Makers of industrial gearboxes, and of the motors and pumps built on the same shafts, need a cylindrical roller bearing for the floating end of a 50 mm shaft. It carries heavy radial load and no thrust; another bearing locates the shaft. The shaft lengthens as it warms, and the bearing must let it move.

The inner ring is a tight fit on the shaft and the outer ring is set in the housing first, so each must go on separately. At overhaul the shaft is lifted out of a deep, dark housing, and fitters want to inspect and turn the rolling elements on the bench, still on the shaft. Nothing may fall out during handling. The housing supplies seals and either grease or gear oil with additives. Lubrication can be poor for short spells at starting.

Buyers pay a middling to upper price for durability, but compare offers. We make 20,000 a year. We are a bearing works with turning, milling, grinding, heat treatment, pressing and cold forming, and we buy from steel and non-ferrous mills, forges, stampers, moulders and foundries.

| Target | Value |
|---|---|
| Boundary sizes, ISO 15 | bore 50, outside 110, width 27 mm |
| Seats | shaft k5, housing H7; fillets up to 2 mm radius |
| Shoulders | shaft 61 mm outside, housing 100 mm inside |
| Steady duty | 10 kN radial at 1,500 rpm, L10 life at least 20,000 h |
| Static radial rating, ISO 76 | at least 100 kN |
| Top speed in grease | 4,000 rpm |
| Axial shaft movement at full rating | at least 0.8 mm each way |
| Shaft tilt | 2 minutes of arc |
| Radial clearance, unmounted | 0.03 to 0.06 mm (ISO 5753 normal group) |
| Working temperature | up to 100 °C |
| Mass | at most 1.5 kg |

**Design reasoning**

**What the duty asks**

The steady duty is 20,000 h × 60 × 1,500 = 1,800 million turns. For line contact that needs a dynamic rating of 10 kN × 1,800^0.3 = 95 kN. The static rating must reach 100 kN. At that load the hardest-pressed roller of a row of Z carries about 5/Z of the whole. All this has to fit in the 30 mm of radius between a 50 mm bore and a 110 mm outside.

**Which ring keeps the rollers**

One ring must guide the rollers and the other must be plain, or the shaft cannot float. With ribs on the outer ring, the rollers would stay in the housing at overhaul, where nobody can see them. So I put two ribs on the inner ring and none on the outer. The rollers then travel with the shaft, the rings part by hand, and the outer raceway can be ground straight through.

**Filling the space with rollers**

I put the row on a pitch circle of about 81 mm and keep at least 3 mm of cage between neighbours. ISO 76 gives C0 = 44 × (1 − D/81) × Z × L × D. With 15.6 mm of working length, 14 rollers of 14 mm give 111 kN, 13 of 16 mm give 115 kN, and 11 of 18 mm give 106 kN. Bigger rollers also thin the rings. I take 13 of 16 mm, with an outer raceway of 97 mm and an inner one of 64.96 mm. The 0.04 mm left over is the radial clearance. The walls are 6.5 mm outside and 7.5 mm inside.

The width sets the length. Rollers 19 mm long leave ribs 4 mm thick. Rollers 21 mm long would raise the rating, but their rolling faces would leave the outer raceway within 0.1 mm of shaft movement.

Each corner between inner raceway and rib needs a relief so that a grinding wheel can finish both faces. I use a 1 mm radius, 0.4 mm into the raceway and 0.1 mm into the rib. That leaves 15.64 mm of raceway, which is the length in the ratings. For the dynamic rating, ISO 281 gives 1.1 × 88.7 × 15.64^(7/9) × 13^(3/4) × 16^(29/27) = 111 kN.

A straight roller would press hardest at the raceway's edges, and more so on a tilted shaft. I keep 6 mm of the middle cylindrical and let the profile fall away, slowly at first, to 0.04 mm below full radius at the raceway's edge. Two minutes of tilt over the 7.8 mm half-length is only 0.005 mm.

The ribs stand 2.8 mm above the raceway and touch only the flat outer land of each roller end. The end play is 0.04 mm. The rib faces lean back by about half a degree to draw oil in.

**Letting the shaft move, and finding the way back**

The plain outer ring needs a lead-in at both ends, because rollers hanging in their cage sag by up to about 0.5 mm. A 20 degree taper 3.5 mm long takes in 1.27 mm of radius and opens to 99.5 mm, just inside the housing shoulder. A much longer taper would eat the float. As it is, 20 mm of cylindrical raceway faces about 18 mm of rolling face, so there is 1 mm each way.

**A cage that can be closed round a ribbed ring**

Without a cage 15 rollers would fit, but they would rub on one another at 4,000 rpm and fall out once the outer ring was off. The cage must therefore also hold them. I cut round pockets of 16.2 mm and carry the cage out to 89 mm diameter, well past the pitch circle. Each pocket's mouth is then 14.7 mm wide, 1.3 mm less than the roller.

A one-piece cage with such mouths cannot be filled, since the ribs block the rollers from inside and the mouths from outside. So I split it. A comb, with pockets open at one face, slides over the rollers along the axis, and a flat cover closes it. The cage rides on the rollers, 2 mm clear of the ribs and 4 mm clear of the outer raceway, and oil passes through both gaps.

Moulded polyamide would be cheaper, but 20,000 h at 100 °C in gear oil with additives is hard on it. Pressed steel would also cost less, but runs worse against the rollers when lubricant is short. I choose free-cutting brass, CW617N. The brass cage weighs about 0.16 kg, which the mass limit allows.

The joint between comb and cover took some thought. Studs cut on the bars would save thirteen loose pieces, but leaded brass tends to crack when it is headed cold. Rivets right through would need holes 25 mm long and about 2 mm across, in bars 3.2 mm thick at the waist, where a drill that wanders breaks into a pocket. I use short, soft steel rivets in blind seats 7 mm deep. They sit on an 83 mm circle, outside the waist, with 0.88 mm of brass between seat and pocket, or 0.73 mm at the seat's countersunk mouth. Each foot is 2 mm wire, knurled, in a 1.9 mm hole. The tail is headed flush in the cover.

**Making 20,000 a year**

Rings and rollers are 100Cr6, through-hardened to 62 HRC. The rings are turned from annealed bearing tube, which needs no forging dies and leaves little to cut away. Hardening distorts a ring, so every face that fits or rolls is ground afterwards. Seat corners and lead-ins are finished while soft.

At 260,000 rollers a year, heading tools pay. Each roller is headed from wire with its end dimples and rounded corners, then tumbled, hardened and ground on its ends and its crown. The rollers are sorted by diameter, so that the clearance is set by choosing a group. The rivets are cropped and formed from wire too. The comb is a turned ring whose bar ends, seats and pockets are cut in one set-up, so they agree with each other. The cover is parted from tube, drilled and countersunk. Only metal stock and preserving oil are bought.

**Order of assembly**

The rivets are pressed into the comb. Thirteen rollers go between the ribs from the side, in a fixture. The comb slides over them and the cover goes on from the other face. With the comb's back on an anvil, the tails are headed; each seat's flat floor backs its rivet. The outer ring goes on last, with a slight twist.

**Check against the brief**

- Boundary sizes: met, 50 × 110 × 27 mm.
- Seats and shoulders: met. The corners are 3 mm at the bore and 2.3 mm outside, and clear 2 mm fillets. Both rings bear on their shoulders.
- Life: met by calculation, (111/10)^(10/3) = 3,050 million turns, or 34,000 h.
- Static rating: met, 115 kN by the formula; I declare 113 kN. How the crown spreads pressure near that load is to be tested.
- Speed: to be tested. The cage turns at 0.40 of shaft speed, 1,600 rpm at the top.
- Shaft movement: met, 1 mm each way for the whole rolling faces against the 0.8 mm asked, and 2.2 mm for the length that carries load. The rollers' corner radii pass the raceway's edge after 0.5 mm, but they carry nothing.
- Tilt: the crown allows for it; to be tested under load.
- Clearance: met, 0.04 mm unmounted, within 0.03 to 0.06 mm and held by the choice of roller group. The tightest k5 fit, about 0.025 mm, takes up 0.025 × 50/65 = 0.019 mm.
- Temperature: met for the steel, which is tempered at 180 °C, and for the cage, as brass ones are in common use at 100 °C in grease and gear oil.
- Poor lubrication at starting: I chose brass with this in mind, but its wear isn't shown. Samples must go through repeated starts short of lubricant before release.
- Mass: met, 1.3 kg of the 1.5 kg allowed.
- Separate fitting: met, as the outer ring has no ribs and slides off either way.
- Rollers kept on the shaft: not yet shown. The 14.7 mm mouths hold 16 mm rollers only while the cover stays on, and that hangs on the rivets' grip, to be proved as below.
- Price: not costed, so still open. Brass and thirteen rivets make this a dear cage. The cost at 20,000 a year must be worked out and compared with rival offers before we commit to tools.

The weakest spot is the rivet's foot. It holds by a knurl 0.1 mm tight over about 6.5 mm, with no second head, so covers must be pulled off first samples to prove it. The pockets have only 0.2 mm of play, which asks for careful deburring and washing. Re-entry of dry, sagging rollers into the taper also needs a trial.

design.py (build123d, millimetres) builds the pieces and their assembly, and ends with product, the parts list, where each made piece names the folder of its shop programs. Its other words: bodies: what moves as one, the first standing still; joins: how the copies of a body hold; joints: a tree, each at 0 in the pose drawn; lifted: off the floor for this move; couples: gears, screws, belts and cables; order: each copy with the way it comes from, and how far; show: about six seconds of the product at work; set: formed after fitting; comes_out: pulls right out; planet: wheels on a carrier; part_of: the larger machine; yearly: how many are made in a year; spec: the ratings, loads, sizes and flows of such a product.

FILE: design.py
"""Cylindrical roller bearing N 310 with a riveted brass cage. Every piece has its origin in the mid-plane of the roller row."""
from math import radians, sqrt, tan

from build123d import *


STATIC_RATING = 113000

# Rings
BORE = 50
OUTSIDE = 110  # ISO 15, for an H7 or J7 housing
WIDTH = 27
BORE_CORNER = 3  # rounded chamfer, ISO 582; clears a shaft fillet of 2
BORE_CORNER_R = 5
OUTSIDE_CORNER = 2.3  # rounded chamfer, ISO 582; clears a housing fillet of 2
OUTSIDE_CORNER_R = 4
OUTER_RACE = 97
LEAD_IN = 3.5  # taper that gathers the rollers, on both sides
LEAD_IN_ANGLE = 20  # flat enough for hanging rollers to slide in
RIB_D = 70.5
RIB_CHAMFER = 0.3  # on both edges of each rib
RIB_LEAN = 0.5  # degrees; draws oil in behind the roller ends
RELIEF_R = 1  # grinding relief in each corner of the channel
RELIEF_DEPTH = 0.4  # into the raceway
RELIEF_UNDERCUT = 0.1  # into the rib, behind its ground face
RADIAL_PLAY = 0.04  # ISO 5753 group N, set by choosing the rollers' size group
END_PLAY = 0.04  # rollers between the ribs

# Rollers
ROLLERS = 13
ROLLER_D = 16
ROLLER_L = 19
ROLLER_CORNER = 0.6
STRAIGHT = 6  # cylindrical middle
CROWN = 0.04  # drop at the edge of the inner raceway; keeps a stress peak off that edge up to the static rating
CROWN_POWER = 8  # of the distance from the middle, close to a logarithmic profile
DIMPLE_D = 9
DIMPLE_FLOOR_D = 7
DIMPLE_DEPTH = 0.5

# Cage
CAGE_OD = 89
CAGE_ID = 74.5
CAGE_SIDE = 3  # thickness of the comb's back, and of the cover
CAGE_CHAMFER = 0.2
POCKET_PLAY = 0.2  # across and along a roller

RIVET_CIRCLE = 83  # outside the waist of the bars
RIVET_D = 2  # wire; its foot is knurled
RIVET_CHAMFER = 0.3  # leads the foot into the bar, and the cover onto the tail
SEAT_D = 1.9  # hole in the bar, which the knurl bites into
SEAT_MOUTH = 2.2
SEAT_DEPTH = 7  # the flat floor backs the rivet while it is headed
COVER_HOLE = 2.2  # riveting swells the shank to fill it
HEAD_D = 3.8  # 90 degree rivet head, flush with the cover

INNER_RACE = OUTER_RACE - 2 * ROLLER_D - RADIAL_PLAY
PITCH_R = (OUTER_RACE + INNER_RACE) / 4
CHANNEL = ROLLER_L + END_PLAY
RELIEF_CENTRE = (INNER_RACE / 2 - RELIEF_DEPTH + RELIEF_R, CHANNEL / 2 + RELIEF_UNDERCUT - RELIEF_R)  # r, z
TRACK = 2 * (RELIEF_CENTRE[1] - sqrt(RELIEF_R**2 - (RELIEF_R - RELIEF_DEPTH) ** 2))  # inner raceway between the reliefs
POCKET_D = ROLLER_D + POCKET_PLAY
POCKET_L = ROLLER_L + POCKET_PLAY
CAGE_W = POCKET_L + 2 * CAGE_SIDE
PITCH_ANGLE = 360 / ROLLERS
BAR_END = -POCKET_L / 2
RIVET_SPOTS = PolarLocations(RIVET_CIRCLE / 2, ROLLERS, PITCH_ANGLE / 2).locations
FLOAT = (WIDTH - 2 * LEAD_IN - TRACK) / 2  # axial travel each way with the rollers' loaded length on the outer raceway


def make_outer_ring():
    race, seat, face = OUTER_RACE / 2, OUTSIDE / 2, WIDTH / 2
    with BuildPart() as ring:
        with BuildSketch(Plane.XZ):
            with BuildLine():
                mouth = race + LEAD_IN * tan(radians(LEAD_IN_ANGLE))
                inside = Polyline((race, 0), (race, face - LEAD_IN), (mouth, face), (seat - OUTSIDE_CORNER, face))
                corner = RadiusArc(inside @ 1, (seat, face - OUTSIDE_CORNER), OUTSIDE_CORNER_R)
                Line(corner @ 1, (seat, 0))
                mirror(about=Plane.XZ)  # the lower half has no rib either
            make_face()
        revolve(axis=Axis.Z)
    return ring.part


def rib_points():
    """The upper rib's guiding face as (r, z): its foot at the relief, and its corner with the rib's diameter."""
    foot_r = RELIEF_CENTRE[0] + sqrt(RELIEF_R**2 - (RELIEF_R - RELIEF_UNDERCUT) ** 2)
    return (foot_r, CHANNEL / 2), (RIB_D / 2, CHANNEL / 2 + (RIB_D / 2 - foot_r) * tan(radians(RIB_LEAN)))


def make_inner_ring():
    seat, face = BORE / 2, WIDTH / 2
    foot, (rib, guide) = rib_points()
    with BuildPart() as ring:
        with BuildSketch(Plane.XZ):
            with BuildLine():
                race = Line((INNER_RACE / 2, 0), (INNER_RACE / 2, TRACK / 2))  # raceway between the ribs
                RadiusArc(race @ 1, foot, RELIEF_R)
                outside = Polyline(foot, (rib - RIB_CHAMFER, guide), (rib, guide + RIB_CHAMFER),
                                   (rib, face - RIB_CHAMFER), (rib - RIB_CHAMFER, face), (seat + BORE_CORNER, face))
                corner = RadiusArc(outside @ 1, (seat, face - BORE_CORNER), -BORE_CORNER_R)
                Line(corner @ 1, (seat, 0))
                mirror(about=Plane.XZ)
            make_face()
        revolve(axis=Axis.Z)
    return ring.part


def crown_points(steps=13):
    """The roller's side as (r, z), from the end of the straight middle to the end face."""
    levels = [(STRAIGHT + (ROLLER_L - STRAIGHT) * i / steps) / 2 for i in range(1, steps + 1)]
    return [(ROLLER_D / 2, STRAIGHT / 2)] + [(ROLLER_D / 2 - CROWN * (2 * z / TRACK) ** CROWN_POWER, z) for z in levels]


def make_roller():
    end = ROLLER_L / 2
    with BuildPart() as roller:
        with BuildSketch(Plane.XZ) as section:
            with BuildLine():
                crown = Spline(crown_points())
                Line((ROLLER_D / 2, 0), crown @ 0)
                Polyline(crown @ 1, (DIMPLE_D / 2, end), (DIMPLE_FLOOR_D / 2, end - DIMPLE_DEPTH), (0, end - DIMPLE_DEPTH), (0, 0))
                mirror(about=Plane.XZ)
            make_face()
            fillet(section.vertices().group_by(Axis.X)[-2], ROLLER_CORNER)
        revolve(axis=Axis.Z)
    return roller.part


def make_cage_comb():
    with BuildPart() as comb:
        with BuildSketch(Plane.XY.offset(BAR_END)):
            Circle(CAGE_OD / 2)
            Circle(CAGE_ID / 2, mode=Mode.SUBTRACT)
        extrude(amount=POCKET_L + CAGE_SIDE)
        chamfer(comb.edges().group_by(Axis.Z)[-1], CAGE_CHAMFER)
        with PolarLocations(PITCH_R, ROLLERS):
            Cylinder(POCKET_D / 2, POCKET_L, mode=Mode.SUBTRACT)
        with Locations(*RIVET_SPOTS), Locations(Pos(0, 0, BAR_END) * Rot(180, 0, 0)):  # a rivet seat in each bar
            CounterSinkHole(SEAT_D / 2, SEAT_MOUTH / 2, SEAT_DEPTH, counter_sink_angle=90)
    return comb.part


def make_cage_cover():
    with BuildPart() as cover:
        with BuildSketch(Plane.XY.offset(-CAGE_W / 2)):
            Circle(CAGE_OD / 2)
            Circle(CAGE_ID / 2, mode=Mode.SUBTRACT)
        extrude(amount=CAGE_SIDE)
        chamfer(cover.edges().group_by(Axis.Z)[0], CAGE_CHAMFER)
        with Locations(*RIVET_SPOTS), Locations(Pos(0, 0, -CAGE_W / 2) * Rot(180, 0, 0)):
            CounterSinkHole(COVER_HOLE / 2, HEAD_D / 2, counter_sink_angle=90)
    return cover.part


def make_cage_rivet():  # as riveted
    with BuildPart() as rivet:
        with BuildSketch(Plane.XY.offset(BAR_END)):
            Circle(RIVET_D / 2)
        extrude(amount=SEAT_DEPTH)
        chamfer(rivet.edges().group_by(Axis.Z)[-1], RIVET_CHAMFER)
        with Locations((0, 0, -CAGE_W / 2)):
            standing = (Align.CENTER, Align.CENTER, Align.MIN)
            Cylinder(COVER_HOLE / 2, CAGE_SIDE, align=standing)
            Cone(HEAD_D / 2, COVER_HOLE / 2, (HEAD_D - COVER_HOLE) / 2, align=standing)
    return rivet.part


ROW = Pos(0, 0, WIDTH / 2)
ROLLER_PLACES = [ROW * Rot(0, 0, i * PITCH_ANGLE) * Pos(PITCH_R, 0, 0) for i in range(ROLLERS)]

if __name__ == "__main__":
    roller, rivet = make_roller(), make_cage_rivet()
    assembly = Compound(children=[
        ROW * make_outer_ring(),  # Outer ring-1
        ROW * make_inner_ring(),  # Inner ring-1
        ROW * make_cage_comb(),  # Cage comb-1
        ROW * make_cage_cover(),  # Cage cover-1
        *[ROW * spot * rivet for spot in RIVET_SPOTS],  # Cage rivet
        *[place * roller for place in ROLLER_PLACES],  # Roller
    ])

UP, DOWN, CENTRE = [0, 0, 1], [0, 0, -1], list(ROW.position)
ROLLER_AT = {n: place.position for n, place in enumerate(ROLLER_PLACES, 1)}
RIVETS = [f"Cage rivet-{n}" for n in ROLLER_AT]

product = {
    "name": "Cylindrical roller bearing N 310 with brass cage",
    "yearly": 20000,
    "part_of": "gearbox",
    "pieces": {  # the steel is ground and honed where it works, and dark from hardening on chamfers and lead-ins
        "Outer ring": {"folder": "outer_ring", "material": "bearing steel 100Cr6", "finish": "polished steel"},
        "Inner ring": {"folder": "inner_ring", "material": "bearing steel 100Cr6", "finish": "polished steel"},
        "Roller": {"folder": "roller", "material": "bearing steel 100Cr6", "finish": "polished steel"},
        "Cage comb": {"folder": "cage_comb", "material": "brass CW617N", "finish": "brass"},  # CuZn40Pb2
        "Cage cover": {"folder": "cage_cover", "material": "brass CW617N", "finish": "brass"},
        "Cage rivet": {"folder": "cage_rivet", "material": "cold-heading steel C10C", "finish": "steel", "set": True},
    },
    "bodies": {
        "outer ring": ["Outer ring-1"],
        "inner ring": ["Inner ring-1"],
        "cage": ["Cage comb-1", "Cage cover-1", *RIVETS],
        **{f"roller {n}": [f"Roller-{n}"] for n in ROLLER_AT},
    },
    "joins": [*[[name, "Cage comb-1", "press"] for name in RIVETS], *[[name, "Cage cover-1", "stake"] for name in RIVETS]],
    "joints": [  # no rib stops the inner unit: it floats, and comes out on either side
        {"name": "shaft", "type": "turn-slide", "on": "outer ring", "moves": "inner ring", "at": CENTRE, "axis": UP, "range": [-WIDTH, WIDTH], "comes_out": True, "lifted": True},
        {"name": "cage", "type": "hinge", "on": "inner ring", "moves": "cage", "at": CENTRE, "axis": UP},  # it rides on the rollers and touches neither ring
        *[{"name": f"roller {n}", "type": "hinge", "on": "cage", "moves": f"roller {n}", "at": list(at), "axis": UP} for n, at in ROLLER_AT.items()],
    ],
    "couples": [  # only the rollers under the radial load are pressed and drive; the cage carries the others round
        {"follows": "cage", "drive": "shaft.turn", "ratio": -OUTER_RACE / (OUTER_RACE + INNER_RACE), "between": ["Roller-1", "Outer ring-1"], "friction": True, "planet": True},
        *[{"follows": f"roller {n}", "drive": "cage", "ratio": INNER_RACE / ROLLER_D, "between": [f"Roller-{n}", "Inner ring-1"], "friction": True, "planet": True} for n in ROLLER_AT],
    ],
    "order": [
        {"group": "comb", "steps": [{"put": ["Cage comb-1"]}, {"put": RIVETS, "from": DOWN, "travel": SEAT_DEPTH + 3}]},
        {"group": "inner unit", "steps": [
            {"put": ["Inner ring-1"]},
            *[{"put": [f"Roller-{n}"], "from": [at.X / PITCH_R, at.Y / PITCH_R, 0], "travel": ROLLER_D} for n, at in ROLLER_AT.items()],  # a fixture keeps them until the comb is on
            {"put": ["@comb"], "from": UP, "travel": WIDTH + 5},
            {"put": ["Cage cover-1"], "from": DOWN, "travel": 10},
        ]},
        {"put": ["@inner unit"]},
        {"put": ["Outer ring-1"], "from": UP, "travel": WIDTH + 5},
    ],
    "show": [
        {"move": {"shaft.turn": 360}, "seconds": 3, "steady": True},
        {"move": {"shaft.turn": 480, "shaft.slide": FLOAT}, "seconds": 1, "steady": True},
        {"move": {"shaft.slide": WIDTH}, "seconds": 1},
        {"move": {"shaft.slide": 0}, "seconds": 1},
    ],
    "spec": {"size": [OUTSIDE, OUTSIDE, WIDTH], "grams": 1300,
             "loads": [{"on": "Inner ring-1", "newtons": STATIC_RATING, "way": [1, 0, 0]}]},  # borne when mounted, with the housing round the outer ring
}
